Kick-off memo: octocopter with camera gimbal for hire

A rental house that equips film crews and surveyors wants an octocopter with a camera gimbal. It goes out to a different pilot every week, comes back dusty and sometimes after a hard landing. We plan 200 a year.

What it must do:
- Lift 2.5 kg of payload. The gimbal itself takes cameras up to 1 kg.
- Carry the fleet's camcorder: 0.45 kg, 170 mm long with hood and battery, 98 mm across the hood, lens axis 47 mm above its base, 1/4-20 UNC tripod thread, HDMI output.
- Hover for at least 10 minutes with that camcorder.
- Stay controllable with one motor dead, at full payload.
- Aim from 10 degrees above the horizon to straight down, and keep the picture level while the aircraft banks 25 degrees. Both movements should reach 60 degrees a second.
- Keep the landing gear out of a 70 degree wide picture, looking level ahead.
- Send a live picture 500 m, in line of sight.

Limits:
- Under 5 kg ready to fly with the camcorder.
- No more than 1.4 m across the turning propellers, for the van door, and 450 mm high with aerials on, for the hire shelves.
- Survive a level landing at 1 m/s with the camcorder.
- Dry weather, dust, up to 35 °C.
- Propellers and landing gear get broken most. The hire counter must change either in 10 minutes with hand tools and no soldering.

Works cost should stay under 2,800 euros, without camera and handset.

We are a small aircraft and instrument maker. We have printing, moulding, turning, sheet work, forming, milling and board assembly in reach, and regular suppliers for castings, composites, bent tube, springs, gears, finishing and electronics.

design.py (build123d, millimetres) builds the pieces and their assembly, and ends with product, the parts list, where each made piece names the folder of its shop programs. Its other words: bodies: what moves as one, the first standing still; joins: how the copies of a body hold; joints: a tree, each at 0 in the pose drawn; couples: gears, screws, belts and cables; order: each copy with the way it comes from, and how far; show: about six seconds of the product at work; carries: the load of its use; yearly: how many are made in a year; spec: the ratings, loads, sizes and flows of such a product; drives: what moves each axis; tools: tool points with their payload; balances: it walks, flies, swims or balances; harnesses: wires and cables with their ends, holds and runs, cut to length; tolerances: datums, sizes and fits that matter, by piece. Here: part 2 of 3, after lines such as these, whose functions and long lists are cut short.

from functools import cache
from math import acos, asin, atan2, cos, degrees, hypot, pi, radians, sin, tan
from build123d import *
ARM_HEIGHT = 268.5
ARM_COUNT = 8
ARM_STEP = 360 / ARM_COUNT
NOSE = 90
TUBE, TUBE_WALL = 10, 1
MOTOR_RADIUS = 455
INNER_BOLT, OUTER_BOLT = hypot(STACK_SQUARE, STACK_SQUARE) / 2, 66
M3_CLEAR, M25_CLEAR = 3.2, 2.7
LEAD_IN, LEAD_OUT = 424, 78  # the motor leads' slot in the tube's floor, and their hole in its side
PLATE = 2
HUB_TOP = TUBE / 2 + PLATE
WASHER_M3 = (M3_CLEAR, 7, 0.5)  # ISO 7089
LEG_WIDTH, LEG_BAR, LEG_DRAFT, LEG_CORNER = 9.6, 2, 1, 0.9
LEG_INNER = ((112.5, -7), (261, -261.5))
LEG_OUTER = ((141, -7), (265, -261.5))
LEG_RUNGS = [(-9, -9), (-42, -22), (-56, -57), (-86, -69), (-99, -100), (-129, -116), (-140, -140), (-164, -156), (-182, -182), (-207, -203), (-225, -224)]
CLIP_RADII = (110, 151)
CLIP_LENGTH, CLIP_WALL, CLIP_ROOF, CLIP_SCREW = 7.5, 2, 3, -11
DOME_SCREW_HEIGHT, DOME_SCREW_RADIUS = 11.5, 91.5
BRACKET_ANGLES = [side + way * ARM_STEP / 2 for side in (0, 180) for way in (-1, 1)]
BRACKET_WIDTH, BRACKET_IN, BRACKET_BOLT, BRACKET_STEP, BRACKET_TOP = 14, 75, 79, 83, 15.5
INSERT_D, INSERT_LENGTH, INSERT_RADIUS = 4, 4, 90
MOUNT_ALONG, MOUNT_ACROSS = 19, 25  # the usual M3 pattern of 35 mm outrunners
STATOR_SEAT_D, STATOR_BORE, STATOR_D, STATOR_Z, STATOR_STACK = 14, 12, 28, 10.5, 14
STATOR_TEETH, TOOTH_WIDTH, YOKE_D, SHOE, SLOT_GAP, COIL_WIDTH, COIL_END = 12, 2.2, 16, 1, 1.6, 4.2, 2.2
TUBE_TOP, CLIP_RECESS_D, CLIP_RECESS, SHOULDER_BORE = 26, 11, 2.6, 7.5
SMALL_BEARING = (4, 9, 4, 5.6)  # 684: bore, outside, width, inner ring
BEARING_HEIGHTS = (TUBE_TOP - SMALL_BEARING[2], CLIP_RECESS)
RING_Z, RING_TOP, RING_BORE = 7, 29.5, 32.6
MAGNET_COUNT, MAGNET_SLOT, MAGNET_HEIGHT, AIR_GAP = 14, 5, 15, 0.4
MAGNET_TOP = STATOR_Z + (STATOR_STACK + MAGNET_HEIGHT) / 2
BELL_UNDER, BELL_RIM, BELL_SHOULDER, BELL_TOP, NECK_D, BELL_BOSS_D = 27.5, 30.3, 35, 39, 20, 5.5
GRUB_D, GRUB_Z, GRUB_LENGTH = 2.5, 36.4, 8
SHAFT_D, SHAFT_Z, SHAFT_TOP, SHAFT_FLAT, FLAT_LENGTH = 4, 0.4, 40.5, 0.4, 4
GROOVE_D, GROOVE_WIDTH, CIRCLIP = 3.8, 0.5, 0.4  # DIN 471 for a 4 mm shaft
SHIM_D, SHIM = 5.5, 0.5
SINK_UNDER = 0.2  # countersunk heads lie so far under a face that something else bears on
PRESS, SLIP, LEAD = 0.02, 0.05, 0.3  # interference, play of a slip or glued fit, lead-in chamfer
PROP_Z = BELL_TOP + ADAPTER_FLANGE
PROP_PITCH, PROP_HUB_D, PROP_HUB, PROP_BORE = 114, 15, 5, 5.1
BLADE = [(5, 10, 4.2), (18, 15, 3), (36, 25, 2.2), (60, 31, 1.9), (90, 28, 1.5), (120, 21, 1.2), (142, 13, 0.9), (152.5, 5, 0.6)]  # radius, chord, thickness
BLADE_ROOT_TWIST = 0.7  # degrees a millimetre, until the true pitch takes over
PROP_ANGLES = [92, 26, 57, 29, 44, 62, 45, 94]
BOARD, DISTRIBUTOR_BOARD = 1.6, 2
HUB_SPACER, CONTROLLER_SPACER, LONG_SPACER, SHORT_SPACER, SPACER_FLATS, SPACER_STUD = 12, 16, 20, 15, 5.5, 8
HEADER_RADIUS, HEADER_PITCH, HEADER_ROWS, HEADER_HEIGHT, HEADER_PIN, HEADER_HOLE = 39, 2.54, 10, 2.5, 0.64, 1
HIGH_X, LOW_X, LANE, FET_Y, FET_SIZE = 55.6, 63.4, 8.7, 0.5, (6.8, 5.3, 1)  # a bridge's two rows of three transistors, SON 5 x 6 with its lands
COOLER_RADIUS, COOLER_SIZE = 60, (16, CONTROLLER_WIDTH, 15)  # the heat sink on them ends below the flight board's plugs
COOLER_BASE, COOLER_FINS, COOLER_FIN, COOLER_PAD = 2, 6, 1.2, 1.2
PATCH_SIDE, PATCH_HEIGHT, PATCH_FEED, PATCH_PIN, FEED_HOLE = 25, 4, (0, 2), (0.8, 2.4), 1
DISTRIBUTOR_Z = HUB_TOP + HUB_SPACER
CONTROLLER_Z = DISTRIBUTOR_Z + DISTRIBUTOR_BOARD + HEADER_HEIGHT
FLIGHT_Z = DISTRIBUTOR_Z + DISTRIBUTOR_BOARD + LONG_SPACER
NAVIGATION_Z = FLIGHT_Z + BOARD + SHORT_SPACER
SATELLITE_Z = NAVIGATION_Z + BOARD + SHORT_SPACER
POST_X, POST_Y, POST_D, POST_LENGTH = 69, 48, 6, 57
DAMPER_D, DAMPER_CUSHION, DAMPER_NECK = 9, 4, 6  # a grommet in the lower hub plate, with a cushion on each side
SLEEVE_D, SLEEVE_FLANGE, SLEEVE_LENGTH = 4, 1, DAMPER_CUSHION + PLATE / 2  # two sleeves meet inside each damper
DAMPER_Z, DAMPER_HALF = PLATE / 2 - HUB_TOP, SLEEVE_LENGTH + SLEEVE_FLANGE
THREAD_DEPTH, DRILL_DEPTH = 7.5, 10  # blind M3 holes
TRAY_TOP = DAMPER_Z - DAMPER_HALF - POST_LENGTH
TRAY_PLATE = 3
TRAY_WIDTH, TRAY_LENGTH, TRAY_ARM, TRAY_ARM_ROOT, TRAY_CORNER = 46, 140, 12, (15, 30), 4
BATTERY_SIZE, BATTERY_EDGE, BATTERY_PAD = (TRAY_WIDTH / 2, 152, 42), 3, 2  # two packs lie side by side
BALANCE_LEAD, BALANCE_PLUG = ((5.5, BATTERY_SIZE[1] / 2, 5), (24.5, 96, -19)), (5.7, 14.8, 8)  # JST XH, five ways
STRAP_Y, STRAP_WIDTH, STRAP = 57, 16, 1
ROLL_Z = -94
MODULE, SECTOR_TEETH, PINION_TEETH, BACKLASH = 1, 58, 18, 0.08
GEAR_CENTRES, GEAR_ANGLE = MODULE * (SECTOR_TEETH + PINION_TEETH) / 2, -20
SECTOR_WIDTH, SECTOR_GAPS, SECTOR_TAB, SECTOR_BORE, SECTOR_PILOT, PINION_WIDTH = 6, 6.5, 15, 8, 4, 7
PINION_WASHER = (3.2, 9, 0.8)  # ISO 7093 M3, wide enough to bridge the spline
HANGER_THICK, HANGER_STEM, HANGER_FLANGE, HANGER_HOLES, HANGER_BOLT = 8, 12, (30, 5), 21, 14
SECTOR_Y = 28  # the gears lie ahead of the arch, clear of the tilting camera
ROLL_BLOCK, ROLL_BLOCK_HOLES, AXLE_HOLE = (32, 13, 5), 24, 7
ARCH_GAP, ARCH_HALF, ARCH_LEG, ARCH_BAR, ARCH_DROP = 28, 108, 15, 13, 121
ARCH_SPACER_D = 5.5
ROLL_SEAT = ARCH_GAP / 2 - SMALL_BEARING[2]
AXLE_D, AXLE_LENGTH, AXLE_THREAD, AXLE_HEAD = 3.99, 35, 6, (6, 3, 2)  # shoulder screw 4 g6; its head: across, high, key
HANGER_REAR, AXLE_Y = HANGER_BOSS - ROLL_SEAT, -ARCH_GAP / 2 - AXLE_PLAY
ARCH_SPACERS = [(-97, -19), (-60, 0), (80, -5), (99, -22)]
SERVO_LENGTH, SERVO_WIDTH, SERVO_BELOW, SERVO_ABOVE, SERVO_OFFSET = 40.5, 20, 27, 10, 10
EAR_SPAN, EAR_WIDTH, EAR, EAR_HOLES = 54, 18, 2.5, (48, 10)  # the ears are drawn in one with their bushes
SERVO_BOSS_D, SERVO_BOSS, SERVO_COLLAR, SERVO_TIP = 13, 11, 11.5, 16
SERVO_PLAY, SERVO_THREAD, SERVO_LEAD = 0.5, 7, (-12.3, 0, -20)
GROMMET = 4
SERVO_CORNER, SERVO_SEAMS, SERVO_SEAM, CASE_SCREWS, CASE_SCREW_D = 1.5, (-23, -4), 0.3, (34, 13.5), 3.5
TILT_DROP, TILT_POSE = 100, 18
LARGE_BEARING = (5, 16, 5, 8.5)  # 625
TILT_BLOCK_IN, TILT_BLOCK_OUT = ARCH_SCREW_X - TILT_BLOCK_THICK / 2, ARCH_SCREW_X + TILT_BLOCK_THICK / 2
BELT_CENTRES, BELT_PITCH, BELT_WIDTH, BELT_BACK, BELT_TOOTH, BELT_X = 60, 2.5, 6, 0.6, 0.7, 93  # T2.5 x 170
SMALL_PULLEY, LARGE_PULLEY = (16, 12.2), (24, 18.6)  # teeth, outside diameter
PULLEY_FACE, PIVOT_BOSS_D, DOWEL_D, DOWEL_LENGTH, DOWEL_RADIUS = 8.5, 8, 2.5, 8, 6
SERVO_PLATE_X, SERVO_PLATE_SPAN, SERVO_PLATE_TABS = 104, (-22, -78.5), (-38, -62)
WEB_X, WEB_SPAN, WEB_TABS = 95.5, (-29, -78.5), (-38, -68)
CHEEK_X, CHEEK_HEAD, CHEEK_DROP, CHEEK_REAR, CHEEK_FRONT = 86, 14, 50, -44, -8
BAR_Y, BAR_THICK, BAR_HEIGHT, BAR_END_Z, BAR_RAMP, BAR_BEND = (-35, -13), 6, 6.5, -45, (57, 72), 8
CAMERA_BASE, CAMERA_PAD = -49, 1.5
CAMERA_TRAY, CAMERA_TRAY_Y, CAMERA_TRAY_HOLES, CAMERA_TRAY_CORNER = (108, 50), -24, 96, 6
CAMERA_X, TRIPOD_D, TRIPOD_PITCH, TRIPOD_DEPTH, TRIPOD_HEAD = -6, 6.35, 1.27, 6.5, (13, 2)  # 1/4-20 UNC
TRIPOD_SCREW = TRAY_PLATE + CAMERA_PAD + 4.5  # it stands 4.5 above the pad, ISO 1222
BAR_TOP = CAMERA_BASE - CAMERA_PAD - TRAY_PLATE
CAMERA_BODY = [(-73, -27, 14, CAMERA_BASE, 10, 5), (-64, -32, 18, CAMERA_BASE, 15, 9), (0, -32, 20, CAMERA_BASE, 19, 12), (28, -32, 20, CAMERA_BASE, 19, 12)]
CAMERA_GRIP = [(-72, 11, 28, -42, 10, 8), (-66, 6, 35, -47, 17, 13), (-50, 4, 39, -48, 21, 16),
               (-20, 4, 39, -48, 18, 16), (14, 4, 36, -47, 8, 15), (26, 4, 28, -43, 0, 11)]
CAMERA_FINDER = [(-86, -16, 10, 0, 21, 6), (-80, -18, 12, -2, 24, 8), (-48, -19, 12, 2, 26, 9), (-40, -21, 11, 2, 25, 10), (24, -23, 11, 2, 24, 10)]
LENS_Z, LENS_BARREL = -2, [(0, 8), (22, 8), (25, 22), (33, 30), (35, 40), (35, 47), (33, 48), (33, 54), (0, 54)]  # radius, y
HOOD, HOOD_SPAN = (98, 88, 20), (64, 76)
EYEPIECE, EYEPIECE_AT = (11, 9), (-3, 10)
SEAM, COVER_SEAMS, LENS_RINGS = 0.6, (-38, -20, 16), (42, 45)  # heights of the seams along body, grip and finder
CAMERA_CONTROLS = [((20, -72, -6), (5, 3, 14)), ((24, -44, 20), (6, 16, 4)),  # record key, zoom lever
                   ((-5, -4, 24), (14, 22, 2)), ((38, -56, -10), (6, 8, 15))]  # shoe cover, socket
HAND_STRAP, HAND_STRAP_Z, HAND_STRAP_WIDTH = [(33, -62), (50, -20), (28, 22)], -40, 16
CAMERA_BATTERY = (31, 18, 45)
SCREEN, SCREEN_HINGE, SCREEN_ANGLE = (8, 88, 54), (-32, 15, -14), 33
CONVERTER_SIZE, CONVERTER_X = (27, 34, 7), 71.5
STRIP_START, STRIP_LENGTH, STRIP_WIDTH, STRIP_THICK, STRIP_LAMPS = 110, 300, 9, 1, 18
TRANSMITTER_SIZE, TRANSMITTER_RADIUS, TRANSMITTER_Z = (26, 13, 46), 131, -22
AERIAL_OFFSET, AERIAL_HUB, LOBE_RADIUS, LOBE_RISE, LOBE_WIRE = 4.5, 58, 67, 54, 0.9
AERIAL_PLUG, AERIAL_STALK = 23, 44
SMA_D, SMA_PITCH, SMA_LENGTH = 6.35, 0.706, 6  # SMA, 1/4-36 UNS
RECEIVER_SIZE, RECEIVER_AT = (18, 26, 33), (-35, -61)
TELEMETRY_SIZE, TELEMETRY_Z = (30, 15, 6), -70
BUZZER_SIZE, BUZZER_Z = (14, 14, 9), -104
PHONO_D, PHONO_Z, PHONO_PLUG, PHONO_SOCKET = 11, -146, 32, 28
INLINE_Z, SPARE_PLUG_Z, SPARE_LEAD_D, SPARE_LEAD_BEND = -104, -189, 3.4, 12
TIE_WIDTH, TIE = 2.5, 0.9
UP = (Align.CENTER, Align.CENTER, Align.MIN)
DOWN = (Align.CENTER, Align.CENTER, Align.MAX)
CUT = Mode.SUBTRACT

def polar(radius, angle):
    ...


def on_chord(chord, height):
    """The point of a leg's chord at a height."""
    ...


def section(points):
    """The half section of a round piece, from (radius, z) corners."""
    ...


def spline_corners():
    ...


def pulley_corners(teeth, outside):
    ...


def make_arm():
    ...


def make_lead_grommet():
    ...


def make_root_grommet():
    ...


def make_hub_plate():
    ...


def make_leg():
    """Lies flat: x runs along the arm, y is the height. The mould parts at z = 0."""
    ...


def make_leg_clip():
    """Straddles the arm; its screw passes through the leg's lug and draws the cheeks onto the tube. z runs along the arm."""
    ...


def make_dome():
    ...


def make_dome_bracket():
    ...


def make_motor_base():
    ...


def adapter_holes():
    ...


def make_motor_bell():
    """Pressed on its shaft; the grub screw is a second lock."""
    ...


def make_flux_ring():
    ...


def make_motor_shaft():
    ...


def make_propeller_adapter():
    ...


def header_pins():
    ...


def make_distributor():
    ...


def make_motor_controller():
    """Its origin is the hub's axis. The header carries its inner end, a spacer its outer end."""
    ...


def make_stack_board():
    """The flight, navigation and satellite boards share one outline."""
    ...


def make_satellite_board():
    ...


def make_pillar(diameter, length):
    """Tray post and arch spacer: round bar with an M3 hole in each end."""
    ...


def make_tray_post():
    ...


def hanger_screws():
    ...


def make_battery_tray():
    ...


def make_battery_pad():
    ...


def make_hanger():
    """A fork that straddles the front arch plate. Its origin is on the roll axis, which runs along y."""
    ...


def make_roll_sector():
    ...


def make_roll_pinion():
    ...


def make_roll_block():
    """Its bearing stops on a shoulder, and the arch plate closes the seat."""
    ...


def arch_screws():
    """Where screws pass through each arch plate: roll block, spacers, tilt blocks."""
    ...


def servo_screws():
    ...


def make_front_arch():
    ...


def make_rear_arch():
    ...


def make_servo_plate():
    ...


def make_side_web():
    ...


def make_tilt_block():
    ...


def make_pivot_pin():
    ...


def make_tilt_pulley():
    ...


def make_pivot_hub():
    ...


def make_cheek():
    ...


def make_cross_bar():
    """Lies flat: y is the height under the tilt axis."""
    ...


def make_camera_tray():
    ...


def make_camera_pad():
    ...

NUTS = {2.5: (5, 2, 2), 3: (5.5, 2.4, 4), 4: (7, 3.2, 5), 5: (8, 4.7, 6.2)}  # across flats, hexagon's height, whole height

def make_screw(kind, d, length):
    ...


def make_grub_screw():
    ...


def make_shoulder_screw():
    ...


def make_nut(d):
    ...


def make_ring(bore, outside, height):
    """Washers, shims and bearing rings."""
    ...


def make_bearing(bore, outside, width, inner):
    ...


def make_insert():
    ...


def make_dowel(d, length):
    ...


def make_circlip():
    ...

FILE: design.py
def make_hex_spacer(length, stud):
    """M3 spacer on z = 0: with a stud below and a tapped hole above, or tapped through."""
    with BuildPart() as spacer:
        with BuildSketch():
            RegularPolygon(SPACER_FLATS / 2, 6, major_radius=False)
        extrude(amount=length)
        with Locations((0, 0, length)):
            Hole(1.5, THREAD_DEPTH if stud else length)
        if stud:
            Cylinder(1.5, stud, align=DOWN)
    return spacer.part


def make_damper():
    """The load squeezes its upper cushion, and the screw through it keeps the tray if the rubber fails."""
    with BuildPart() as damper:
        Cylinder(DAMPER_NECK / 2, PLATE)
        with Locations((0, 0, PLATE / 2), (0, 0, -PLATE / 2 - DAMPER_CUSHION)):
            Cylinder(DAMPER_D / 2, DAMPER_CUSHION, align=UP)
        Hole(SLEEVE_D / 2)
    return damper.part


def make_damper_sleeve():
    with BuildPart() as sleeve:
        Cylinder(SLEEVE_D / 2, SLEEVE_LENGTH, align=UP)
        with Locations((0, 0, SLEEVE_LENGTH)):
            Cylinder(DAMPER_D / 2, SLEEVE_FLANGE, align=UP)
        Hole(M3_CLEAR / 2)
    return sleeve.part


def make_band(corners, width, thick, head=None):
    """A strap or cable tie drawn tight round these corners; a tie has its head at one of them."""
    with BuildPart() as band:
        with BuildSketch():
            Polygon(*corners, align=None)
            offset(amount=thick)
            if head:
                with Locations(head):
                    Rectangle(4, 4)
            Polygon(*corners, align=None, mode=CUT)
        extrude(amount=width / 2, both=True)
    return band.part


# Bought units

def make_stator():
    tooth = (STATOR_D - YOKE_D) / 2 - SHOE
    with BuildPart() as stator:
        with BuildSketch():
            Circle(STATOR_D / 2)
            Circle(STATOR_D / 2 - SHOE, mode=CUT)
            with PolarLocations(STATOR_D / 2, STATOR_TEETH, 180 / STATOR_TEETH):
                Rectangle(4 * SHOE, SLOT_GAP, mode=CUT)
            Circle(YOKE_D / 2)
            with PolarLocations((YOKE_D + tooth) / 2, STATOR_TEETH):
                Rectangle(tooth + SHOE, TOOTH_WIDTH)
        extrude(amount=STATOR_STACK)
        Hole(STATOR_BORE / 2)
        with BuildSketch(*[Plane.YZ.rotated((0, 0, 360 * k / STATOR_TEETH)).offset(YOKE_D / 2 + 0.3) for k in range(STATOR_TEETH)]):
            with Locations((0, STATOR_STACK / 2)):
                SlotOverall(STATOR_STACK + 2 * COIL_END, COIL_WIDTH, rotation=90)
        extrude(amount=tooth - 0.6)
    return stator.part


def make_magnet():
    """Hangs from z = 0, on +x. Its sides are parallel."""
    with BuildPart() as magnet:
        with BuildSketch():
            Circle((RING_BORE - SLIP) / 2)
            Circle(STATOR_D / 2 + AIR_GAP, mode=CUT)
            Rectangle(RING_BORE, MAGNET_SLOT - 2 * SLIP, align=(Align.MIN, Align.CENTER), mode=Mode.INTERSECT)
        extrude(amount=-MAGNET_HEIGHT)
    return magnet.part


def blade_section(radius, chord, thick):
    angle = min(degrees(asin(PROP_PITCH / hypot(PROP_PITCH, 2 * pi * radius))), BLADE_ROOT_TWIST * radius)
    nose, tail, camber = (0.45 * chord, 0), (-0.55 * chord, 0), 0.02 * chord
    with BuildSketch(Plane((radius, 0, PROP_HUB / 2), (0, *polar(1, angle)), (1, 0, 0))) as foil:
        with BuildLine():
            Spline(nose, (0.1 * chord, camber + thick / 2), tail)
            Spline(tail, (0.1 * chord, camber - thick / 2), nose)
        make_face()
    return foil.sketch


@cache
def make_left_propeller():
    """Turns anticlockwise, seen from above."""
    with BuildPart() as propeller:
        blade = loft([blade_section(*row) for row in BLADE], mode=Mode.PRIVATE)
        Cylinder(PROP_HUB_D / 2, PROP_HUB, rotation=(0, 0, 90), align=UP)
        with PolarLocations(0, 2):
            add(blade)
        Hole(PROP_BORE / 2)
    return propeller.part


def make_right_propeller():
    with BuildPart() as propeller:
        add(make_left_propeller())
        mirror(about=Plane.XZ, mode=Mode.REPLACE)
    return propeller.part


def make_header():
    with BuildPart() as header:
        with Locations((HEADER_RADIUS, 0)):
            Box(2 * HEADER_PITCH, HEADER_ROWS * HEADER_PITCH, HEADER_HEIGHT, align=UP)
        with Locations((0, 0, HEADER_HEIGHT / 2)), Locations(*header_pins()):
            Box(HEADER_PIN, HEADER_PIN, HEADER_HEIGHT + 6)
    return header.part


def make_thermal_pad():
    """Cures round a controller's transistors; it holds the heat sink and insulates it."""
    with BuildPart() as pad:
        with Locations((COOLER_RADIUS, 0)):
            Box(*COOLER_SIZE[:2], COOLER_PAD, align=UP)
        for x, turn in ((HIGH_X, 0), (LOW_X, 90)):
            with Locations((x, FET_Y)), GridLocations(0, LANE, 1, 3):
                Box(*FET_SIZE, rotation=(0, 0, turn), align=UP, mode=CUT)
    return pad.part


def make_heat_sink():
    length, width, height = COOLER_SIZE
    with BuildPart() as sink:
        Box(length, width, COOLER_BASE, align=UP)
        with GridLocations(0, (width - COOLER_FIN) / (COOLER_FINS - 1), 1, COOLER_FINS):
            Box(length, COOLER_FIN, height, align=UP)
    return sink.part


def make_case(size, edge):
    """A plain unit with rounded edges, standing on z = 0."""
    with BuildPart() as case:
        Box(*size, align=UP)
        fillet(case.edges(), edge)
    return case.part


def make_patch_aerial():
    with BuildPart() as patch:
        add(make_case((PATCH_SIDE, PATCH_SIDE, PATCH_HEIGHT), 0.5))
        with Locations(PATCH_FEED):
            Cylinder(PATCH_PIN[0] / 2, PATCH_PIN[1], align=DOWN)
    return patch.part


def make_balance_lead():
    """Hangs from the pack's front end."""
    with BuildPart() as lead:
        with BuildLine() as path:
            Spline(*BALANCE_LEAD, tangents=((0, 1, 0), (0, 0, -1)))
        with BuildSketch(Plane(BALANCE_LEAD[0], z_dir=(0, 1, 0))):
            Circle(SPARE_LEAD_D / 2)
        sweep(path=path.wire())
    return lead.part


def make_servo_case():
    with BuildPart() as servo:
        with Locations((SERVO_OFFSET, 0, -SERVO_BELOW)):
            Box(SERVO_LENGTH, SERVO_WIDTH, SERVO_BELOW + SERVO_ABOVE, align=UP)
        fillet(servo.edges().filter_by(Axis.Z), SERVO_CORNER)
        chamfer(servo.edges().group_by(Axis.Z)[0], 0.7)
        with BuildSketch(*[Plane.XY.offset(z) for z in SERVO_SEAMS]), Locations((SERVO_OFFSET, 0)):
            Rectangle(SERVO_LENGTH + 1, SERVO_WIDTH + 1)
            RectangleRounded(SERVO_LENGTH - 2 * SERVO_SEAM, SERVO_WIDTH - 2 * SERVO_SEAM, SERVO_CORNER - SERVO_SEAM, mode=CUT)
        extrude(amount=SERVO_SEAM, mode=CUT)
        with BuildSketch(Plane.XY.offset(-SERVO_BELOW)), Locations((SERVO_OFFSET, 0)), GridLocations(*CASE_SCREWS, 2, 2):
            Circle(CASE_SCREW_D / 2 + SERVO_SEAM)
            Circle(CASE_SCREW_D / 2, mode=CUT)
            for angle in (0, 90):
                Rectangle(0.6 * CASE_SCREW_D, 0.5, rotation=angle)
        extrude(amount=1, mode=CUT)
        with Locations((SERVO_OFFSET, 0)):
            Box(EAR_SPAN, EAR_WIDTH, EAR, align=UP)
        Cylinder(SERVO_BOSS_D / 2, SERVO_BOSS, align=UP)
        with Locations(SERVO_LEAD):
            Box(GROMMET, GROMMET, GROMMET, align=(Align.MIN, Align.CENTER, Align.CENTER))
        with Locations(*servo_screws()):
            Hole(M25_CLEAR / 2)
        with Locations((0, 0, SERVO_BOSS)):
            Hole(4.05, 5.1)
    return servo.part


def make_servo_output():
    with BuildPart() as output:
        with Locations((0, 0, SERVO_COLLAR)):
            Cylinder(4, 5.5, align=DOWN)
        with BuildSketch(Plane.XY.offset(SERVO_COLLAR)):
            Polygon(*spline_corners(), align=None)
        extrude(amount=SERVO_TIP - SERVO_COLLAR)
        with Locations((0, 0, SERVO_TIP)):
            Hole(1.5, SERVO_THREAD)
    return output.part


def make_servo_pulley():
    with BuildPart() as pulley:
        with BuildSketch():
            Polygon(*pulley_corners(*SMALL_PULLEY), align=None)
        extrude(amount=BELT_WIDTH + 2)
        with Locations((0, 0, 0), (0, 0, BELT_WIDTH + 1.4)):
            Cylinder(SMALL_PULLEY[1] / 2 + 1.4, 0.6, align=UP)
        with BuildSketch():
            Polygon(*spline_corners(), align=None)
        extrude(amount=SERVO_TIP - SERVO_COLLAR + 0.2, mode=CUT)
        with Locations((0, 0, BELT_WIDTH + 2)):
            CounterBoreHole(M3_CLEAR / 2, 3.5, 2)
    return pulley.part


def make_belt():
    """Round the tilt pulley at the origin and the servo's above it. Its teeth are drawn on the free spans only"""
    large, small = LARGE_PULLEY[1] / 2, SMALL_PULLEY[1] / 2
    lean = degrees(asin((large - small) / BELT_CENTRES))
    with BuildPart() as belt:
        with BuildSketch():
            for back, mode in ((BELT_BACK, Mode.ADD), (0, CUT)):
                with BuildLine():
                    low = CenterArc((0, 0), large + back, 180 - lean, 180 + 2 * lean)
                    high = CenterArc((0, BELT_CENTRES), small + back, lean, 180 - 2 * lean)
                    Line(low @ 1, high @ 0)
                    Line(high @ 1, low @ 0)
                make_face(mode=mode)
            for side in (-1, 1):
                with Locations(Rot(0, 0, side * lean) * Pos(side * large, BELT_CENTRES / 2)), GridLocations(0, BELT_PITCH, 1, int(BELT_CENTRES / BELT_PITCH) - 3):
                    Trapezoid(1.5, BELT_TOOTH, 70, rotation=side * 90, align=(Align.CENTER, Align.MIN))
        extrude(amount=BELT_WIDTH / 2, both=True)
    return belt.part


def make_light_strip():
    with BuildPart() as strip:
        with Locations((STRIP_LENGTH / 2, 0)):
            Box(STRIP_LENGTH, STRIP_WIDTH, STRIP_THICK, align=UP)
            with GridLocations(STRIP_LENGTH / STRIP_LAMPS, 0, STRIP_LAMPS, 1):
                Box(5, 5, 2.4, align=UP)
            with GridLocations(STRIP_LENGTH / STRIP_LAMPS, 0, STRIP_LAMPS - 1, 1):
                Box(1.6, 3.2, 1.6, align=UP)
    return strip.part


def make_transmitter():
    length, thick, height = TRANSMITTER_SIZE
    with BuildPart() as transmitter:
        Box(length, thick, height, align=UP)
        fillet(transmitter.edges().filter_by(Axis.Z), 1)
        with Locations((0, -thick / 2)), GridLocations(3.5, 0, 5, 1):
            Box(1.8, 5, height, align=UP, mode=CUT)
        with Locations((0, thick / 2 - AERIAL_OFFSET, height)):
            Cylinder(SMA_D / 2, SMA_LENGTH, align=UP)
    return transmitter.part


def make_aerial_plug():
    with BuildPart() as plug:
        revolve(section([(SMA_D / 2, 0), (4, 0), (4, 5), (4.8, 7), (4.8, 16), (3.6, 20), (3.6, AERIAL_PLUG), (0, AERIAL_PLUG),
                         (0, SMA_LENGTH + 1), (SMA_D / 2, SMA_LENGTH + 1)]), Axis.Z)
    return plug.part


def make_aerial_stalk():
    with BuildPart() as stalk:
        with Locations((0, 0, AERIAL_PLUG)):
            Cylinder(3, AERIAL_STALK - AERIAL_PLUG, align=UP)
    return stalk.part


def make_aerial_wheel():
    """Skew-planar wheel: four quarter-circle lobes, each from the screen out, round and back to the core."""
    with BuildPart() as lobe:
        with BuildLine() as path:
            Line((2, 0), (LOBE_RADIUS, 0))
            CenterArc((0, 0), LOBE_RADIUS, 0, 90)
            Line((0, LOBE_RADIUS), (0, 2))
            fillet([v for v in path.vertices() if hypot(v.X, v.Y) > LOBE_RADIUS / 2], 1.5)
        with BuildSketch(Plane.YZ.offset(2)):
            Circle(LOBE_WIRE / 2)
        sweep(path=path.wire())
    with BuildPart() as wheel:
        revolve(section([(0, AERIAL_STALK), (2.5, AERIAL_STALK), (2.5, AERIAL_HUB - 4), (3.4, AERIAL_HUB - 2), (3.4, AERIAL_HUB + 2),
                         (2, AERIAL_HUB + 6), (0, AERIAL_HUB + 6)]), Axis.Z)
        with PolarLocations(0, 4), Locations(Pos(0, 0, AERIAL_HUB) * Rot(LOBE_RISE, 0, 0)):
            add(lobe.part)
    return wheel.part


def make_phono(length):
    """Half of a phono coupling: its mouth at z = 0, its cable at z = length."""
    with BuildPart() as half:
        revolve(section([(0, 0), (PHONO_D / 2 - 0.5, 0), (PHONO_D / 2, 0.5), (PHONO_D / 2, length - 12), (4, length - 10), (3, length), (0, length)]), Axis.Z)
    return half.part


def make_spare_plug():
    """The video lead's unused branch, tied to the leg at z = 0. It is drawn from just above that tie"""
    hanging = Pos(0, 0, -3) * Rot(0, -SPARE_LEAD_BEND, 0)
    with BuildPart() as plug:
        with BuildLine() as path:
            FilletPolyline((0, 0, 6), hanging.position, (hanging * Pos(0, 0, -32)).position, radius=8)
        with BuildSketch(Plane.XY.offset(6)):
            Circle(SPARE_LEAD_D / 2)
        sweep(path=path.wire())
        with Locations(hanging * Pos(0, 0, -31)):
            Cone(4, 2.5, 14, align=DOWN)
        with BuildSketch(Plane(hanging).offset(-45)):
            RectangleRounded(11, 11, 2.5)
        extrude(amount=-15)
    return plug.part


def across_lens(y):
    """The plane across the camcorder at y; its own y is the height."""
    return Plane.XZ.offset(-y)


def camera_form(rows, inset):
    with BuildPart() as form:
        for y, x0, x1, z0, z1, corner in rows:
            with BuildSketch(across_lens(y)), Locations(((x0 + x1) / 2, (z0 + z1) / 2)):
                RectangleRounded(x1 - x0 - 2 * inset, z1 - z0 - 2 * inset, corner - inset)
        loft(ruled=True)
    return form.part


def camera_moulding(rows, seam_height):
    """Body, grip or finder, with two seams round its rear covers and one along it."""
    (rear, *_), (cover, *_), span = rows[1], rows[2], CAMERA_TRAY[0]
    with BuildPart() as moulding:
        add(camera_form(rows, 0))
        with Locations((0, rear + SEAM), (0, cover + SEAM)):
            Box(span, SEAM, span, mode=CUT)
        with Locations((0, rear + SEAM, seam_height)):
            Box(span, span, SEAM, align=(Align.CENTER, Align.MIN, Align.CENTER), mode=CUT)
        add(camera_form(rows, SEAM))
    return moulding.part


def make_camcorder():
    with BuildPart() as camera:
        for rows, seam_height in zip((CAMERA_BODY, CAMERA_GRIP, CAMERA_FINDER), COVER_SEAMS):
            add(camera_moulding(rows, seam_height))
        barrel = revolve(section(LENS_BARREL), Axis.Z, mode=Mode.PRIVATE)
        with Locations(Pos(CAMERA_X, 0, LENS_Z) * Rot(-90, 0, 0)):
            add(barrel)
        with BuildSketch(*map(across_lens, LENS_RINGS)), Locations((CAMERA_X, LENS_Z)):
            Circle(max(LENS_BARREL)[0] + SEAM)
            Circle(max(LENS_BARREL)[0] - SEAM, mode=CUT)
        extrude(amount=SEAM, mode=CUT)
        with BuildSketch(across_lens(CAMERA_FINDER[0][0])), Locations(EYEPIECE_AT):
            RectangleRounded(*EYEPIECE, 1.5)
        extrude(amount=-4, mode=CUT)
        for at, size in CAMERA_CONTROLS:
            with Locations(at):
                Box(*size)
        with BuildSketch(Plane.XY.offset(HAND_STRAP_Z)):
            with BuildLine():
                strap = ThreePointArc(*HAND_STRAP)
            SlotArc(strap.edge(), 4)
        extrude(amount=HAND_STRAP_WIDTH)
        with Locations((CAMERA_X, CAMERA_TRAY_Y, CAMERA_BASE)):
            Cylinder(TRIPOD_D / 2, TRIPOD_DEPTH, align=UP, mode=CUT)
    return camera.part


def make_camera_battery():
    with BuildPart() as battery:
        with Locations((CAMERA_X, CAMERA_BODY[0][0] - CAMERA_BATTERY[1] / 2, CAMERA_BASE)):
            Box(*CAMERA_BATTERY, align=UP)
        fillet(battery.edges().filter_by(Axis.Y) + battery.edges().group_by(Axis.Y)[0], 2)
    return battery.part


def make_camera_screen():
    """Hinged about z; the panel lies toward -y."""
    thick, length, height = SCREEN
    with BuildPart() as screen:
        Box(thick, length, height, align=(Align.MAX, Align.MAX, Align.CENTER))
        fillet(screen.edges().filter_by(Axis.X), 5)
        fillet(screen.edges().group_by(Axis.X)[0], 3)
        with Locations((0, -length / 2 - 2)):
            Box(1, length - 16, height - 10, mode=CUT)
    return screen.part


def make_lens_hood():
    (radius, start), (width, height, corner) = LENS_BARREL[-2], HOOD
    with BuildPart() as hood:
        for wall, mode in ((0, Mode.ADD), (1.5, CUT)):
            with BuildSketch(across_lens(start)), Locations((CAMERA_X, LENS_Z)):
                RectangleRounded(2 * (radius - 2 * wall), 2 * (radius - 2 * wall), radius - 2 * wall - 1)
            for y in HOOD_SPAN:
                with BuildSketch(across_lens(y)), Locations((CAMERA_X, LENS_Z)):
                    RectangleRounded(width - 2 * wall, height - 2 * wall, corner - wall)
            loft(ruled=True, mode=mode)
    return hood.part


def make_camera_screw():
    across, high = TRIPOD_HEAD
    with BuildPart() as screw:
        Cylinder(across / 2, high, align=UP)
        Cylinder(TRIPOD_D / 2, TRIPOD_SCREW, align=DOWN)
        with Locations((0, 0, high)):
            Box(across, 1.6, high, mode=CUT)
    return screw.part


# Places

HUB = Pos(0, 0, ARM_HEIGHT)
FLIP = Rot(180, 0, 0)
UPRIGHT = Location(Plane.XZ)  # a flat piece stood up, its z toward the tail
SIDEWAYS = Location(Plane.YZ)  # the same, its z toward the right
ARMS = [HUB * Rot(0, 0, NOSE - k * ARM_STEP) for k in range(ARM_COUNT)]
MOTORS = [arm * Pos(MOTOR_RADIUS, 0, TUBE / 2) for arm in ARMS]
ROTORS = [Pos(motor.position) * Rot(0, 0, angle) for motor, angle in zip(MOTORS, PROP_ANGLES)]
PETALS = [arm * Rot(0, 0, ARM_STEP / 2) for arm in ARMS]
LEAD_ENTRY, LEAD_EXIT = Location(Plane((LEAD_IN, 0, -TUBE / 2), (0, 0, -1), (0, 1, 0))), Pos(LEAD_OUT, TUBE / 2) * Rot(0, 0, 90)
LEG_ARMS = ARMS[1::2]
CLIPS = [arm * Pos(radius, 0, 0) for arm in LEG_ARMS for radius in CLIP_RADII]
BRACKETS = [HUB * Rot(0, 0, angle) for angle in BRACKET_ANGLES]
STACK = [arm * Pos(INNER_BOLT, 0, 0) for arm in LEG_ARMS]
HUB_NUTS = [arm * Pos(OUTER_BOLT, 0, 0) for arm in ARMS] + [arm * Pos(INNER_BOLT, 0, 0) for arm in ARMS[::2]]
BRACKET_BOLTS, PLATE_BOLTS = ([bracket * Rot(0, 0, turn) * Pos(BRACKET_BOLT, 0, 0) * Rot(0, 0, 30) for bracket in BRACKETS] for turn in (0, 90))
CONTROLLER_BOLTS = BRACKET_BOLTS + PLATE_BOLTS  # under the controllers' outer ends: four on the bracket bolts, four on the top plate alone

POSTS = [HUB * Pos(x * POST_X, y * POST_Y, 0) for y in (1, -1) for x in (1, -1)]
STRIPS = [ARMS[k] * Rot(turn, 0, 0) * Pos(STRIP_START, 0, TUBE / 2) for k, turn in ((0, 90), (2, 180), (4, -90), (6, 180))]

ARCH = HUB * Pos(0, 0, ROLL_Z)
ARCH_FACES = [ARCH * Pos(0, ARCH_GAP / 2 + PLATE, 0), ARCH * Pos(0, -ARCH_GAP / 2 - PLATE, 0)]
OUTWARD = [Rot(-90, 0, 0), Rot(90, 0, 0)]  # z out of the front face and out of the rear face
ROLL_SERVO = ARCH_FACES[0] * UPRIGHT * Pos(*polar(GEAR_CENTRES, GEAR_ANGLE), 0) * FLIP
ROLL_OUTPUT = ROLL_SERVO * Rot(0, 0, 180 / PINION_TEETH - GEAR_ANGLE)
TILT = ARCH * Pos(0, 0, -TILT_DROP)
TILT_SERVO = TILT * Pos(-SERVO_PLATE_X - PLATE - EAR, 0, BELT_CENTRES) * SIDEWAYS * Rot(0, 0, -90)
CRADLE = TILT * Rot(TILT_POSE, 0, 0)
SIDES = [Rot(0, 0, 180) * SIDEWAYS, SIDEWAYS]  # z out to the left and out to the right
CAMERA_TRAY_AT = CRADLE * Pos(0, CAMERA_TRAY_Y, BAR_TOP)

VIDEO_ARM, RADIO_ARM = ARMS[3], ARMS[5]
TRANSMITTER = VIDEO_ARM * Pos(TRANSMITTER_RADIUS, -(TUBE + TRANSMITTER_SIZE[1]) / 2, TRANSMITTER_Z)
AERIAL = VIDEO_ARM * Pos(TRANSMITTER_RADIUS, -TUBE / 2 - AERIAL_OFFSET, TRANSMITTER_Z + TRANSMITTER_SIZE[2])
RECEIVER = HUB * Pos(*RECEIVER_AT, -HUB_TOP - RECEIVER_SIZE[2])
CONVERTER = CRADLE * Pos(CONVERTER_X, CAMERA_TRAY_Y, BAR_END_Z + BAR_HEIGHT / 2)
BATTERY = HUB * Pos(0, 0, TRAY_TOP + BATTERY_PAD)
PACKS = [BATTERY * Pos(side * BATTERY_SIZE[0] / 2, 0, 0) for side in (1, -1)]
LEG_SPREAD = sum(foot[0] - top[0] for top, foot in (LEG_INNER, LEG_OUTER)) / 2
LEG_SLOPE = degrees(atan2(LEG_INNER[1][1] - LEG_INNER[0][1], LEG_SPREAD))


def on_leg(arm, height, side):
    """A place on the flank of a leg: x runs down the leg, z stands off the flank on that side of the arm."""
    middle = (on_chord(LEG_INNER, height)[0] + on_chord(LEG_OUTER, height)[0]) / 2
    along, down = polar(1, LEG_SLOPE)
    return arm * Location(Plane((middle, side * LEG_WIDTH / 2, height), (along, 0, down), (0, side, 0)))


def make_leg_tie(height, width, thick):
    """A cable tie round a leg and a unit of that width and thickness on its flank."""
    half = -sin(radians(LEG_SLOPE)) * (on_chord(LEG_OUTER, height)[0] - on_chord(LEG_INNER, height)[0]) / 2 + LEG_BAR / 2 + 0.1
    corners = [(-half, -LEG_WIDTH), (half, -LEG_WIDTH), (half, 0), (width / 2, thick), (-width / 2, thick), (-half, 0)]
    return make_band(corners, TIE_WIDTH, TIE, (half + 2, -LEG_WIDTH / 2))


def make_transmitter_tie():
    _, thick, height = TRANSMITTER_SIZE
    half, low, high = TUBE / 2, TRANSMITTER_Z, TRANSMITTER_Z + height
    corners = [(half, LEG_RUNGS[0][0] - LEG_BAR / 2 - 0.2), (half, half), (-half, high), (-half - thick, high), (-half - thick, low), (-half, low)]
    return make_band(corners, TIE_WIDTH, TIE, (half + 2, 0))


def make_strip_tie():
    """Keeps the outer end of a light strip from peeling in the propeller's wash."""
    half, strip = TUBE / 2, STRIP_WIDTH / 2
    corners = [(-half, -TUBE), (half, -TUBE), (half, 0), (strip, STRIP_THICK), (-strip, STRIP_THICK), (-half, 0)]
    return make_band(corners, TIE_WIDTH, TIE, (0, -TUBE - 2))


def make_battery_strap():
    half, low, high = TRAY_WIDTH / 2, -BATTERY_PAD - TRAY_PLATE, BATTERY_SIZE[2]
    return make_band([(-half, low), (half, low), (half, high), (-half, high)], STRAP_WIDTH, STRAP)


TELEMETRY, BUZZER = on_leg(RADIO_ARM, TELEMETRY_Z, 1), on_leg(RADIO_ARM, BUZZER_Z, 1)
PHONO_SEAT, SPARE_SEAT = on_leg(VIDEO_ARM, PHONO_Z, -1), on_leg(VIDEO_ARM, SPARE_PLUG_Z, -1)
PHONO = PHONO_SEAT * Pos(8, 0, PHONO_D / 2) * Rot(0, 90, 0)

if __name__ == "__main__":
    arm, hub_plate, leg, leg_clip, dome_bracket = make_arm(), make_hub_plate(), make_leg(), make_leg_clip(), make_dome_bracket()
    motor_base, stator, bell, flux_ring = make_motor_base(), make_stator(), make_motor_bell(), make_flux_ring()
    magnet, shaft, circlip, grub_screw, adapter = make_magnet(), make_motor_shaft(), make_circlip(), make_grub_screw(), make_propeller_adapter()
    right_propeller, left_propeller, lead_grommet, root_grommet = make_right_propeller(), make_left_propeller(), make_lead_grommet(), make_root_grommet()
    small_outer, small_inner = make_bearing(*SMALL_BEARING)
    large_outer, large_inner = make_bearing(*LARGE_BEARING)
    shim, washer_m3, washer_m4, washer_m5 = make_ring(SHAFT_D + 0.1, SHIM_D, SHIM), make_ring(*WASHER_M3), make_ring(4.3, 9, 0.8), make_ring(5.3, 10, 1)
    m3x6, m3x8, m3x12, m3x18, m3x20 = (make_screw("button", 3, length) for length in (6, 8, 12, 18, 20))
    m25x8, m25x16 = (make_screw("button", 2.5, length) for length in (8, 16))
    motor_screw, adapter_screw, sunk_m3x8 = make_screw("cap", 3, 6), make_screw("sunk", 2.5, 6), make_screw("sunk", 3, 8)
    nut_m25, nut_m3, nut_m4, nut_m5 = (make_nut(d) for d in NUTS)
    hub_spacer, long_spacer, short_spacer = make_hex_spacer(HUB_SPACER, 0), make_hex_spacer(LONG_SPACER, SPACER_STUD), make_hex_spacer(SHORT_SPACER, SPACER_STUD)
    tray_bolt, controller_spacer = make_hex_spacer(SHORT_SPACER, SPACER_STUD), make_hex_spacer(CONTROLLER_SPACER, 0)
    controller, header, stack_board, insert = make_motor_controller(), make_header(), make_stack_board(), make_insert()
    thermal_pad, heat_sink = make_thermal_pad(), make_heat_sink()
    damper, damper_sleeve, post, light_strip, strip_tie = make_damper(), make_damper_sleeve(), make_tray_post(), make_light_strip(), make_strip_tie()
    pack, balance_lead, balance_plug, strap = make_case(BATTERY_SIZE, BATTERY_EDGE), make_balance_lead(), make_case(BALANCE_PLUG, 0.4), make_battery_strap()
    roll_block, arch_spacer, tilt_block = make_roll_block(), make_pillar(ARCH_SPACER_D, ARCH_GAP), make_tilt_block()
    servo_case, servo_output, transmitter_tie = make_servo_case(), make_servo_output(), make_transmitter_tie()
    dowel, pivot_pin, cheek, cross_bar = make_dowel(DOWEL_D, DOWEL_LENGTH), make_pivot_pin(), make_cheek(), make_cross_bar()
    clip_face = TUBE / 2 + CLIP_WALL

    assembly = Compound(children=[
        *[HUB * Pos(0, 0, z) * hub_plate for z in (-HUB_TOP, TUBE / 2)],  # Hub plate
        ARMS[0] * arm,  # Nose arm-1
        *[place * arm for place in ARMS[1:]],  # Arm
        *[place * LEAD_ENTRY * lead_grommet for place in ARMS],  # Lead grommet
        *[place * LEAD_EXIT * root_grommet for place in ARMS],  # Root grommet
        *[place * dome_bracket for place in BRACKETS],  # Dome bracket
        *[place * Pos(INSERT_RADIUS, 0, DOME_SCREW_HEIGHT) * SIDEWAYS * insert for place in BRACKETS],  # Dome insert
        *[place * Pos(0, 0, -HUB_TOP) * FLIP * m3x20 for place in HUB_NUTS + BRACKET_BOLTS],  # Hub screw
        *[place * Pos(0, 0, -HUB_TOP) * FLIP * m3x18 for place in STACK],  # Spacer screw
        *[place * Pos(0, 0, HUB_TOP) * nut_m3 for place in HUB_NUTS],  # Hub nut
        *[place * UPRIGHT * leg for place in LEG_ARMS],  # Leg
        *[place * SIDEWAYS * leg_clip for place in CLIPS],  # Leg clip
        *[place * Pos(0, -clip_face, CLIP_SCREW) * UPRIGHT * m25x16 for place in CLIPS],  # Clip screw
        *[place * Pos(0, clip_face, CLIP_SCREW) * UPRIGHT * FLIP * nut_m25 for place in CLIPS],  # Clip nut
        HUB * make_dome(),  # Dome-1
        *[place * Pos(DOME_SCREW_RADIUS, 0, DOME_SCREW_HEIGHT) * SIDEWAYS * m3x6 for place in BRACKETS],  # Dome screw

        *[place * motor_base for place in MOTORS],  # Motor base
        *[place * Pos(way * MOUNT_ALONG / 2, 0, -TUBE_WALL) * FLIP * motor_screw for place in MOTORS for way in (-1, 1)],  # Motor screw
        *[place * Pos(0, 0, z) * small_outer for place in MOTORS for z in BEARING_HEIGHTS],  # Motor bearing outer ring
        *[place * Pos(0, 0, z) * small_inner for place in ROTORS for z in BEARING_HEIGHTS],  # Motor bearing inner ring
        *[place * Pos(0, 0, STATOR_Z) * stator for place in MOTORS],  # Stator coil pack
        *[place * bell for place in ROTORS],  # Motor bell
        *[place * Pos(0, 0, RING_Z) * flux_ring for place in ROTORS],  # Flux ring
        *[place * Rot(0, 0, 360 * k / MAGNET_COUNT) * Pos(0, 0, MAGNET_TOP) * magnet for place in ROTORS for k in range(MAGNET_COUNT)],  # Rotor magnet
        *[place * shaft for place in ROTORS],  # Motor shaft
        *[place * Pos(SHAFT_D / 2 - SHAFT_FLAT + GRUB_LENGTH, 0, GRUB_Z) * SIDEWAYS * grub_screw for place in ROTORS],  # Grub screw
        *[place * Pos(0, 0, CLIP_RECESS - SHIM) * shim for place in ROTORS],  # Motor shim
        *[place * Pos(0, 0, CLIP_RECESS - SHIM - CIRCLIP) * circlip for place in ROTORS],  # Circlip
        *[place * Pos(0, 0, BELL_TOP) * adapter for place in ROTORS],  # Propeller adapter
        *[place * Pos(x, y, PROP_Z - SINK_UNDER) * adapter_screw for place in ROTORS for x, y in adapter_holes()],  # Adapter screw
        *[place * Pos(0, 0, PROP_Z) * right_propeller for place in ROTORS[::2]],  # Right propeller
        *[place * Pos(0, 0, PROP_Z) * left_propeller for place in ROTORS[1::2]],  # Left propeller
        *[place * Pos(0, 0, PROP_Z + PROP_HUB) * washer_m5 for place in ROTORS],  # Propeller washer
        *[place * Pos(0, 0, PROP_Z + PROP_HUB + 1) * nut_m5 for place in ROTORS],  # Propeller nut

        *[place * Pos(0, 0, HUB_TOP) * hub_spacer for place in STACK],  # Hub spacer
        HUB * Pos(0, 0, DISTRIBUTOR_Z) * make_distributor(),  # Distributor board-1
        *[place * Pos(0, 0, CONTROLLER_Z - HEADER_HEIGHT) * header for place in PETALS],  # Controller header
        *[place * Pos(0, 0, CONTROLLER_Z) * controller for place in PETALS],  # Controller board
        *[place * Pos(0, 0, CONTROLLER_Z + BOARD) * thermal_pad for place in PETALS],  # Thermal pad
        *[place * Pos(COOLER_RADIUS, 0, CONTROLLER_Z + BOARD + COOLER_PAD) * heat_sink for place in PETALS],  # Heat sink
        *[place * Pos(0, 0, TUBE / 2) * FLIP * m3x8 for place in PLATE_BOLTS],  # Plate screw
        *[place * Pos(0, 0, HUB_TOP) * washer_m3 for place in CONTROLLER_BOLTS],  # Spacer washer
        *[place * Pos(0, 0, CONTROLLER_Z - CONTROLLER_SPACER) * controller_spacer for place in CONTROLLER_BOLTS],  # Controller spacer
        *[place * Pos(0, 0, CONTROLLER_Z + BOARD) * m3x8 for place in CONTROLLER_BOLTS],  # Controller screw
        *[place * Pos(0, 0, FLIGHT_Z - LONG_SPACER) * long_spacer for place in STACK],  # Long spacer
        HUB * Pos(0, 0, FLIGHT_Z) * stack_board,  # Flight board-1
        *[place * Pos(0, 0, z - SHORT_SPACER) * short_spacer for z in (NAVIGATION_Z, SATELLITE_Z) for place in STACK],  # Short spacer
        HUB * Pos(0, 0, NAVIGATION_Z) * stack_board,  # Navigation board-1
        HUB * Pos(0, 0, SATELLITE_Z) * make_satellite_board(),  # Satellite board-1
        HUB * Pos(0, 0, SATELLITE_Z + BOARD) * make_patch_aerial(),  # Patch aerial-1
        *[place * Pos(0, 0, SATELLITE_Z + BOARD) * m3x8 for place in STACK],  # Stack screw

        *[place * Pos(0, 0, DAMPER_Z) * damper for place in POSTS],  # Damper
        *[place * Pos(0, 0, DAMPER_Z) * Rot(turn, 0, 0) * damper_sleeve for turn in (0, 180) for place in POSTS],  # Damper sleeve
        *[place * Pos(0, 0, DAMPER_Z + DAMPER_HALF) * m3x18 for place in POSTS],  # Damper screw
        *[place * Pos(0, 0, TRAY_TOP) * post for place in POSTS],  # Tray post
        HUB * Pos(0, 0, TRAY_TOP - TRAY_PLATE) * make_battery_tray(),  # Battery tray-1
        *[place * Pos(0, 0, TRAY_TOP - TRAY_PLATE) * FLIP * tray_bolt for place in POSTS],  # Tray bolt
        HUB * Pos(0, 0, TRAY_TOP) * make_battery_pad(),  # Battery pad-1
        *[place * pack for place in PACKS],  # Battery
        *[place * balance_lead for place in PACKS],  # Balance lead
        *[place * Pos(*BALANCE_LEAD[1]) * FLIP * balance_plug for place in PACKS],  # Balance plug
        *[BATTERY * Pos(0, y, 0) * UPRIGHT * strap for y in (STRAP_Y, -STRAP_Y)],  # Battery strap

        ARCH * make_hanger(),  # Hanger-1
        *[HUB * Pos(x, y, TRAY_TOP) * sunk_m3x8 for x, y in hanger_screws()],  # Hanger screw
        ARCH * Pos(0, SECTOR_Y + SECTOR_WIDTH, 0) * UPRIGHT * Rot(0, 0, GEAR_ANGLE) * make_roll_sector(),  # Roll sector gear-1
        ARCH * Pos(0, SECTOR_Y + SECTOR_WIDTH, HANGER_BOLT) * UPRIGHT * FLIP * m3x12,  # Sector screw-1
        ARCH * Pos(0, AXLE_Y, 0) * UPRIGHT * make_shoulder_screw(),  # Roll axle-1
        *[ARCH * way * Pos(0, 0, ROLL_SEAT) * small_inner for way in OUTWARD],  # Roll bearing inner ring
        *[ARCH * way * Pos(0, 0, ROLL_SEAT) * small_outer for way in OUTWARD],  # Roll bearing outer ring
        *[ARCH * way * Pos(0, 0, ARCH_GAP / 2 - ROLL_BLOCK[2]) * roll_block for way in OUTWARD],  # Roll block
        ARCH_FACES[0] * UPRIGHT * make_front_arch(),  # Front arch-1
        ARCH_FACES[1] * Pos(0, PLATE, 0) * UPRIGHT * make_rear_arch(),  # Rear arch-1
        *[face * Pos(x, 0, z) * way * m3x6 for face, way in zip(ARCH_FACES, OUTWARD) for x, z in arch_screws()[:2]],  # Roll block screw
        *[face * Pos(x, 0, z) * way * m3x8 for face, way in zip(ARCH_FACES, OUTWARD) for x, z in arch_screws()[2:]],  # Arch screw
        *[ARCH * Pos(x, ARCH_GAP / 2, z) * UPRIGHT * arch_spacer for x, z in ARCH_SPACERS],  # Arch spacer
        ARCH * Pos(-SERVO_PLATE_X - PLATE, 0, 0) * SIDEWAYS * make_servo_plate(),  # Servo plate-1
        ARCH * Pos(WEB_X, 0, 0) * SIDEWAYS * make_side_web(),  # Side web-1
        *[place * servo_case for place in (ROLL_SERVO, TILT_SERVO)],  # Servo case
        *[place * servo_output for place in (ROLL_OUTPUT, TILT_SERVO)],  # Servo output
        *[place * Pos(x, y, z) * FLIP * m25x8 for place, z in ((ROLL_SERVO, -PLATE), (TILT_SERVO, 0)) for x, y in servo_screws()],  # Servo screw
        *[place * Pos(x, y, z) * Rot(0, 0, 30) * nut_m25 for place, z in ((ROLL_SERVO, EAR), (TILT_SERVO, EAR + PLATE)) for x, y in servo_screws()],  # Servo nut
        ROLL_OUTPUT * Pos(0, 0, SERVO_COLLAR) * make_roll_pinion(),  # Roll pinion-1
        ROLL_OUTPUT * Pos(0, 0, SERVO_COLLAR + PINION_WIDTH) * make_ring(*PINION_WASHER),  # Pinion washer-1
        ROLL_OUTPUT * Pos(0, 0, SERVO_COLLAR + PINION_WIDTH + PINION_WASHER[2]) * m3x8,  # Pinion screw-1
        TILT_SERVO * Pos(0, 0, SERVO_COLLAR) * make_servo_pulley(),  # Servo pulley-1
        TILT_SERVO * Pos(0, 0, SERVO_COLLAR + BELT_WIDTH) * m3x6,  # Output screw-1
        TILT * Pos(-BELT_X, 0, 0) * SIDEWAYS * make_belt(),  # Tilt belt-1
        *[TILT * side * Pos(0, 0, TILT_BLOCK_IN) * tilt_block for side in SIDES],  # Tilt block
        *[TILT * side * Pos(0, 0, TILT_BLOCK_OUT - LARGE_BEARING[2]) * large_outer for side in SIDES],  # Tilt bearing outer ring

        *[CRADLE * side * Pos(0, 0, TILT_BLOCK_OUT - LARGE_BEARING[2]) * large_inner for side in SIDES],  # Tilt bearing inner ring
        *[CRADLE * side * Pos(0, 0, TILT_BLOCK_OUT) * pivot_pin for side in SIDES],  # Pivot pin
        *[CRADLE * side * Pos(0, 0, CHEEK_X) * FLIP * washer_m4 for side in SIDES],  # Pivot washer
        *[CRADLE * side * Pos(0, 0, CHEEK_X - 0.8) * FLIP * nut_m4 for side in SIDES],  # Pivot nut
        CRADLE * SIDES[0] * Pos(0, 0, CHEEK_X + PLATE) * make_tilt_pulley(),  # Tilt pulley-1
        *[CRADLE * side * Pos(0, DOWEL_RADIUS, CHEEK_X) * dowel for side in SIDES],  # Cheek dowel
        CRADLE * SIDES[1] * Pos(0, 0, CHEEK_X + PLATE) * make_pivot_hub(),  # Pivot hub-1
        *[CRADLE * Pos(x, 0, 0) * SIDEWAYS * cheek for x in (-CHEEK_X - PLATE, CHEEK_X)],  # Cheek
        *[CRADLE * Pos(0, y + BAR_THICK / 2, 0) * UPRIGHT * cross_bar for y in BAR_Y],  # Cross bar
        *[CRADLE * Pos(0, y, BAR_END_Z) * side * Pos(0, 0, CHEEK_X + PLATE) * m3x8 for side in SIDES for y in BAR_Y],  # Cheek screw
        CAMERA_TRAY_AT * make_camera_tray(),  # Camera tray-1
        *[CRADLE * Pos(way * CAMERA_TRAY_HOLES / 2, y, BAR_TOP + TRAY_PLATE) * sunk_m3x8 for way in (-1, 1) for y in BAR_Y],  # Camera tray screw
        CAMERA_TRAY_AT * Pos(0, 0, TRAY_PLATE) * make_camera_pad(),  # Camera pad-1
        CAMERA_TRAY_AT * Pos(CAMERA_X, 0, 0) * FLIP * make_camera_screw(),  # Camera screw-1
        CRADLE * make_camcorder(),  # Camcorder-1
        CRADLE * make_camera_battery(),  # Camcorder pack-1
        CRADLE * Pos(*SCREEN_HINGE) * Rot(0, 0, -SCREEN_ANGLE) * make_camera_screen(),  # Camcorder screen-1
        CRADLE * make_lens_hood(),  # Camcorder hood-1
        CONVERTER * make_case(CONVERTER_SIZE, 1.5),  # Video converter-1

        *[place * light_strip for place in STRIPS],  # Light strip
        *[place * Pos(STRIP_LENGTH - TIE_WIDTH, 0, 0) * SIDEWAYS * strip_tie for place in STRIPS[::2]],  # Strip tie
        RECEIVER * make_case(RECEIVER_SIZE, 1.5),  # Receiver-1
        TELEMETRY * make_case(TELEMETRY_SIZE, 1),  # Telemetry module-1
        TELEMETRY * SIDEWAYS * make_leg_tie(TELEMETRY_Z, *TELEMETRY_SIZE[1:]),  # Telemetry tie-1
        BUZZER * make_case(BUZZER_SIZE, 1),  # Buzzer-1
        BUZZER * SIDEWAYS * make_leg_tie(BUZZER_Z, *BUZZER_SIZE[1:]),  # Buzzer tie-1
        TRANSMITTER * make_transmitter(),  # Video transmitter-1
        *[VIDEO_ARM * Pos(TRANSMITTER_RADIUS + way * 6, 0, 0) * SIDEWAYS * transmitter_tie for way in (-1, 1)],  # Transmitter tie
        AERIAL * make_aerial_plug(),  # Aerial plug-1
        AERIAL * make_aerial_stalk(),  # Aerial stalk-1
        AERIAL * make_aerial_wheel(),  # Aerial lobes-1
        PHONO * FLIP * make_phono(PHONO_SOCKET),  # Phono socket-1
        PHONO * make_phono(PHONO_PLUG),  # Phono plug-1
        PHONO_SEAT * SIDEWAYS * make_leg_tie(PHONO_Z, PHONO_D, PHONO_D),  # Phono tie-1
        SPARE_SEAT * Pos(0, 0, SPARE_LEAD_D / 2) * Rot(0, -90, 0) * make_spare_plug(),  # Spare plug-1
        SPARE_SEAT * SIDEWAYS * make_leg_tie(SPARE_PLUG_Z, SPARE_LEAD_D / 3, SPARE_LEAD_D),  # Spare plug tie-1
    ])


# The product

def at(place, x=0, y=0, z=0):
    return [round(v, 3) for v in (place * Pos(x, y, z)).position]


def way(place, x=0, y=0, z=0):
    return [round(v, 5) for v in (place * Pos(x, y, z)).position - place.position]


def copies(name, count, batch=0):
    """The names of count copies; batch 1 gives the next as many."""
    return [f"{name}-{batch * count + k + 1}" for k in range(count)]


def put(names, direction=None, travel=30):
    step = {"put": [names] if isinstance(names, str) else names}
    return step | {"from": direction, "travel": travel} if direction else step


def made(folder, material, finish, **more):
    return {"folder": folder, "material": material, "finish": finish, **more}


def unit(name, material, finish, grams, **more):
    return {"bought": name, "material": material, "finish": finish, "grams": grams, **more}


def black(name):
    return {"bought": name, "finish": "blackened steel"}


def thread(male, d, pitch, start, end, x=0, y=0):
    return {"male": male, "d": d, "pitch": pitch, "from": [x, y, start], "to": [x, y, end]}


def spacer_threads(length, stud):
    return [thread(False, 3, 0.5, length, length - THREAD_DEPTH), thread(True, 3, 0.5, 0, -stud)]


def bearing(name, number):
    return [f"{name} bearing outer ring-{number}", f"{name} bearing inner ring-{number}"]


ABOVE, BELOW, AHEAD, BEHIND, LEFT, RIGHT = [0, 0, 1], [0, 0, -1], [0, 1, 0], [0, -1, 0], [-1, 0, 0], [1, 0, 0]
ALUMINIUM, LAMINATE = "aluminium 6061-T6", "phenolic laminate"
ANODISED, CARBON, BLACK = "black anodised", "#1c1c1e plastic", "black plastic"
SERVO = "digital standard servo 41 x 20 x 37 with metal gears and a settable torque limit, 5 V 1.8 A, 1 N m, 200 degrees of travel, 25-tooth spline"
PACK = "lithium polymer pack 4S 14.8 V 3.3 Ah 25C with XT60 and balance leads"
CAMCORDER = "HD camcorder with screen, hood and its own 7.2 V pack"
WHEEL_AERIAL = "skew-planar aerial 1.2 GHz with SMA plug"
COUPLING = "phono coupling for video, plug and socket"
ARM_NAMES = ["Nose arm-1", *copies("Arm", ARM_COUNT - 1)]
PROPELLERS = [f"{'Left' if k % 2 else 'Right'} propeller-{k // 2 + 1}" for k in range(ARM_COUNT)]
CAMERA_PARTS = ["Camcorder-1", "Camcorder pack-1", "Camcorder screen-1", "Camcorder hood-1"]
NUMBERS = range(1, ARM_COUNT + 1)

PIECES = {
    "Hub plate": made("hub_plate", LAMINATE, CARBON),
    "Nose arm": made("arm", ALUMINIUM, "red anodised"),
    "Arm": made("arm", ALUMINIUM, ANODISED),
    "Lead grommet": made("lead_grommet", "TPE", "black rubber"),
    "Leg": made("leg", "PA6-GF30", BLACK),
    "Leg clip": made("leg_clip", "PA6", BLACK),
    "Dome": made("dome", "ASA", "#1e2128 plastic"),
    "Dome bracket": made("dome_bracket", "PA12", "dark grey plastic"),
    "Motor base": made("motor_base", ALUMINIUM, ANODISED),
    "Motor bell": made("motor_bell", ALUMINIUM, ANODISED),
    "Flux ring": made("flux_ring", "mild steel S235", "black paint"),
    "Motor shaft": made("motor_shaft", "stainless steel 420", "steel"),
    "Propeller adapter": made("propeller_adapter", "aluminium 7075-T6", ANODISED),
    "Distributor board": made("distributor_board", "FR4", "green plastic"),
    "Controller board": made("controller_board", "FR4", "green plastic"),
    "Flight board": made("flight_board", "FR4", "green plastic"),
    "Navigation board": made("navigation_board", "FR4", "green plastic"),
    "Satellite board": made("satellite_board", "FR4", "green plastic"),
    "Tray post": made("tray_post", ALUMINIUM, ANODISED),
    "Battery tray": made("battery_tray", LAMINATE, CARBON),
    "Battery pad": made("battery_pad", "foam", "black foam"),
    "Hanger": made("hanger", ALUMINIUM, ANODISED),
    "Roll sector gear": made("roll_sector", "acetal (POM)", BLACK),
    "Roll pinion": made("roll_pinion", "brass C360", "brass"),
    "Roll block": made("roll_block", ALUMINIUM, ANODISED),
    "Front arch": made("front_arch", LAMINATE, CARBON),
    "Rear arch": made("rear_arch", LAMINATE, CARBON),
    "Arch spacer": made("arch_spacer", ALUMINIUM, ANODISED),
    "Servo plate": made("servo_plate", LAMINATE, CARBON),
    "Side web": made("side_web", LAMINATE, CARBON),
    "Tilt block": made("tilt_block", ALUMINIUM, ANODISED),
    "Pivot pin": made("pivot_pin", "stainless steel 303", "stainless steel"),
    "Tilt pulley": made("tilt_pulley", "aluminium 6063-T6", "aluminium"),
    "Pivot hub": made("pivot_hub", ALUMINIUM, "aluminium"),
    "Cheek": made("cheek", LAMINATE, CARBON),
    "Cross bar": made("cross_bar", ALUMINIUM, ANODISED),
    "Camera tray": made("camera_tray", LAMINATE, CARBON),
    "Camera pad": made("camera_pad", "rubber", "black rubber"),

    # Each screw that goes into metal and has no locknut is set with medium threadlocker, which joins don't list
    "Hub screw": black("ISO7380 M3x20"),
    **{f"{name} screw": black("ISO7380 M3x18") for name in ("Spacer", "Damper")},
    "Sector screw": black("ISO7380 M3x12"),
    "Clip screw": black("ISO7380 M2.5x16"),
    "Servo screw": black("ISO7380 M2.5x8"),
    "Motor screw": black("ISO4762 M3x6"),
    "Adapter screw": black("ISO10642 M2.5x6"),
    **{f"{name} screw": black("ISO10642 M3x8") for name in ("Hanger", "Camera tray")},
    "Grub screw": black("ISO4026 M2.5x8"),
    **{f"{name} screw": black("ISO7380 M3x6") for name in ("Dome", "Roll block", "Output")},
    **{f"{name} screw": black("ISO7380 M3x8") for name in ("Stack", "Plate", "Controller", "Arch", "Pinion", "Cheek")},
    **{f"{name} nut": black("ISO4032 M2.5") for name in ("Clip", "Servo")},
    **{f"{name} nut": {"bought": f"ISO10511 M{d}"} for name, d in (("Hub", 3), ("Pivot", 4), ("Propeller", 5))},
    **{f"{name} washer": {"bought": f"ISO7089 M{d}"} for name, d in (("Spacer", 3), ("Pivot", 4))},
    "Propeller washer": black("ISO7089 M5"),
    **{f"{name} bearing {ring} ring": {"bought": f"BEARING {size}"} for name, size in (("Motor", 684), ("Roll", 684), ("Tilt", 625)) for ring in ("outer", "inner")},
    "Pinion washer": unit("large washer ISO 7093 M3", "stainless steel 304", "stainless steel", 0.35),
    "Motor shim": unit("shim washer 4 x 5.5 x 0.5", "stainless steel 304", "stainless steel", 0.04),
    "Dome insert": {"bought": "INSERT M3x4"},
    "Roll axle": unit("ground shoulder screw 4 g6 x 35 with M3 thread", "steel", "blackened steel", 4.3,
                      threads=[thread(True, 3, 0.5, -AXLE_LENGTH, -AXLE_LENGTH - AXLE_THREAD)]),
    "Cheek dowel": {"bought": "ISO2338 2.5x8"},
    "Circlip": unit("circlip DIN 471 4 x 0.4", "spring steel", "blackened steel", 0.05, flexible=True),
    "Stator coil pack": unit("stator 28 x 14 of a brushless motor, 12 wound coils, 770 rpm/V, 14.8 V 20 A", "copper", "copper", 42),
    "Rotor magnet": unit("neodymium arc magnet N42SH 15 x 4.9 x 1.9 for a brushless motor's rotor", "steel", "nickel", 1.05),
    "Right propeller": unit("carbon propeller 12 x 4.5, clockwise", "carbon fibre", "#23262e plastic", 15),
    "Left propeller": unit("carbon propeller 12 x 4.5, anticlockwise", "carbon fibre", "#23262e plastic", 15),
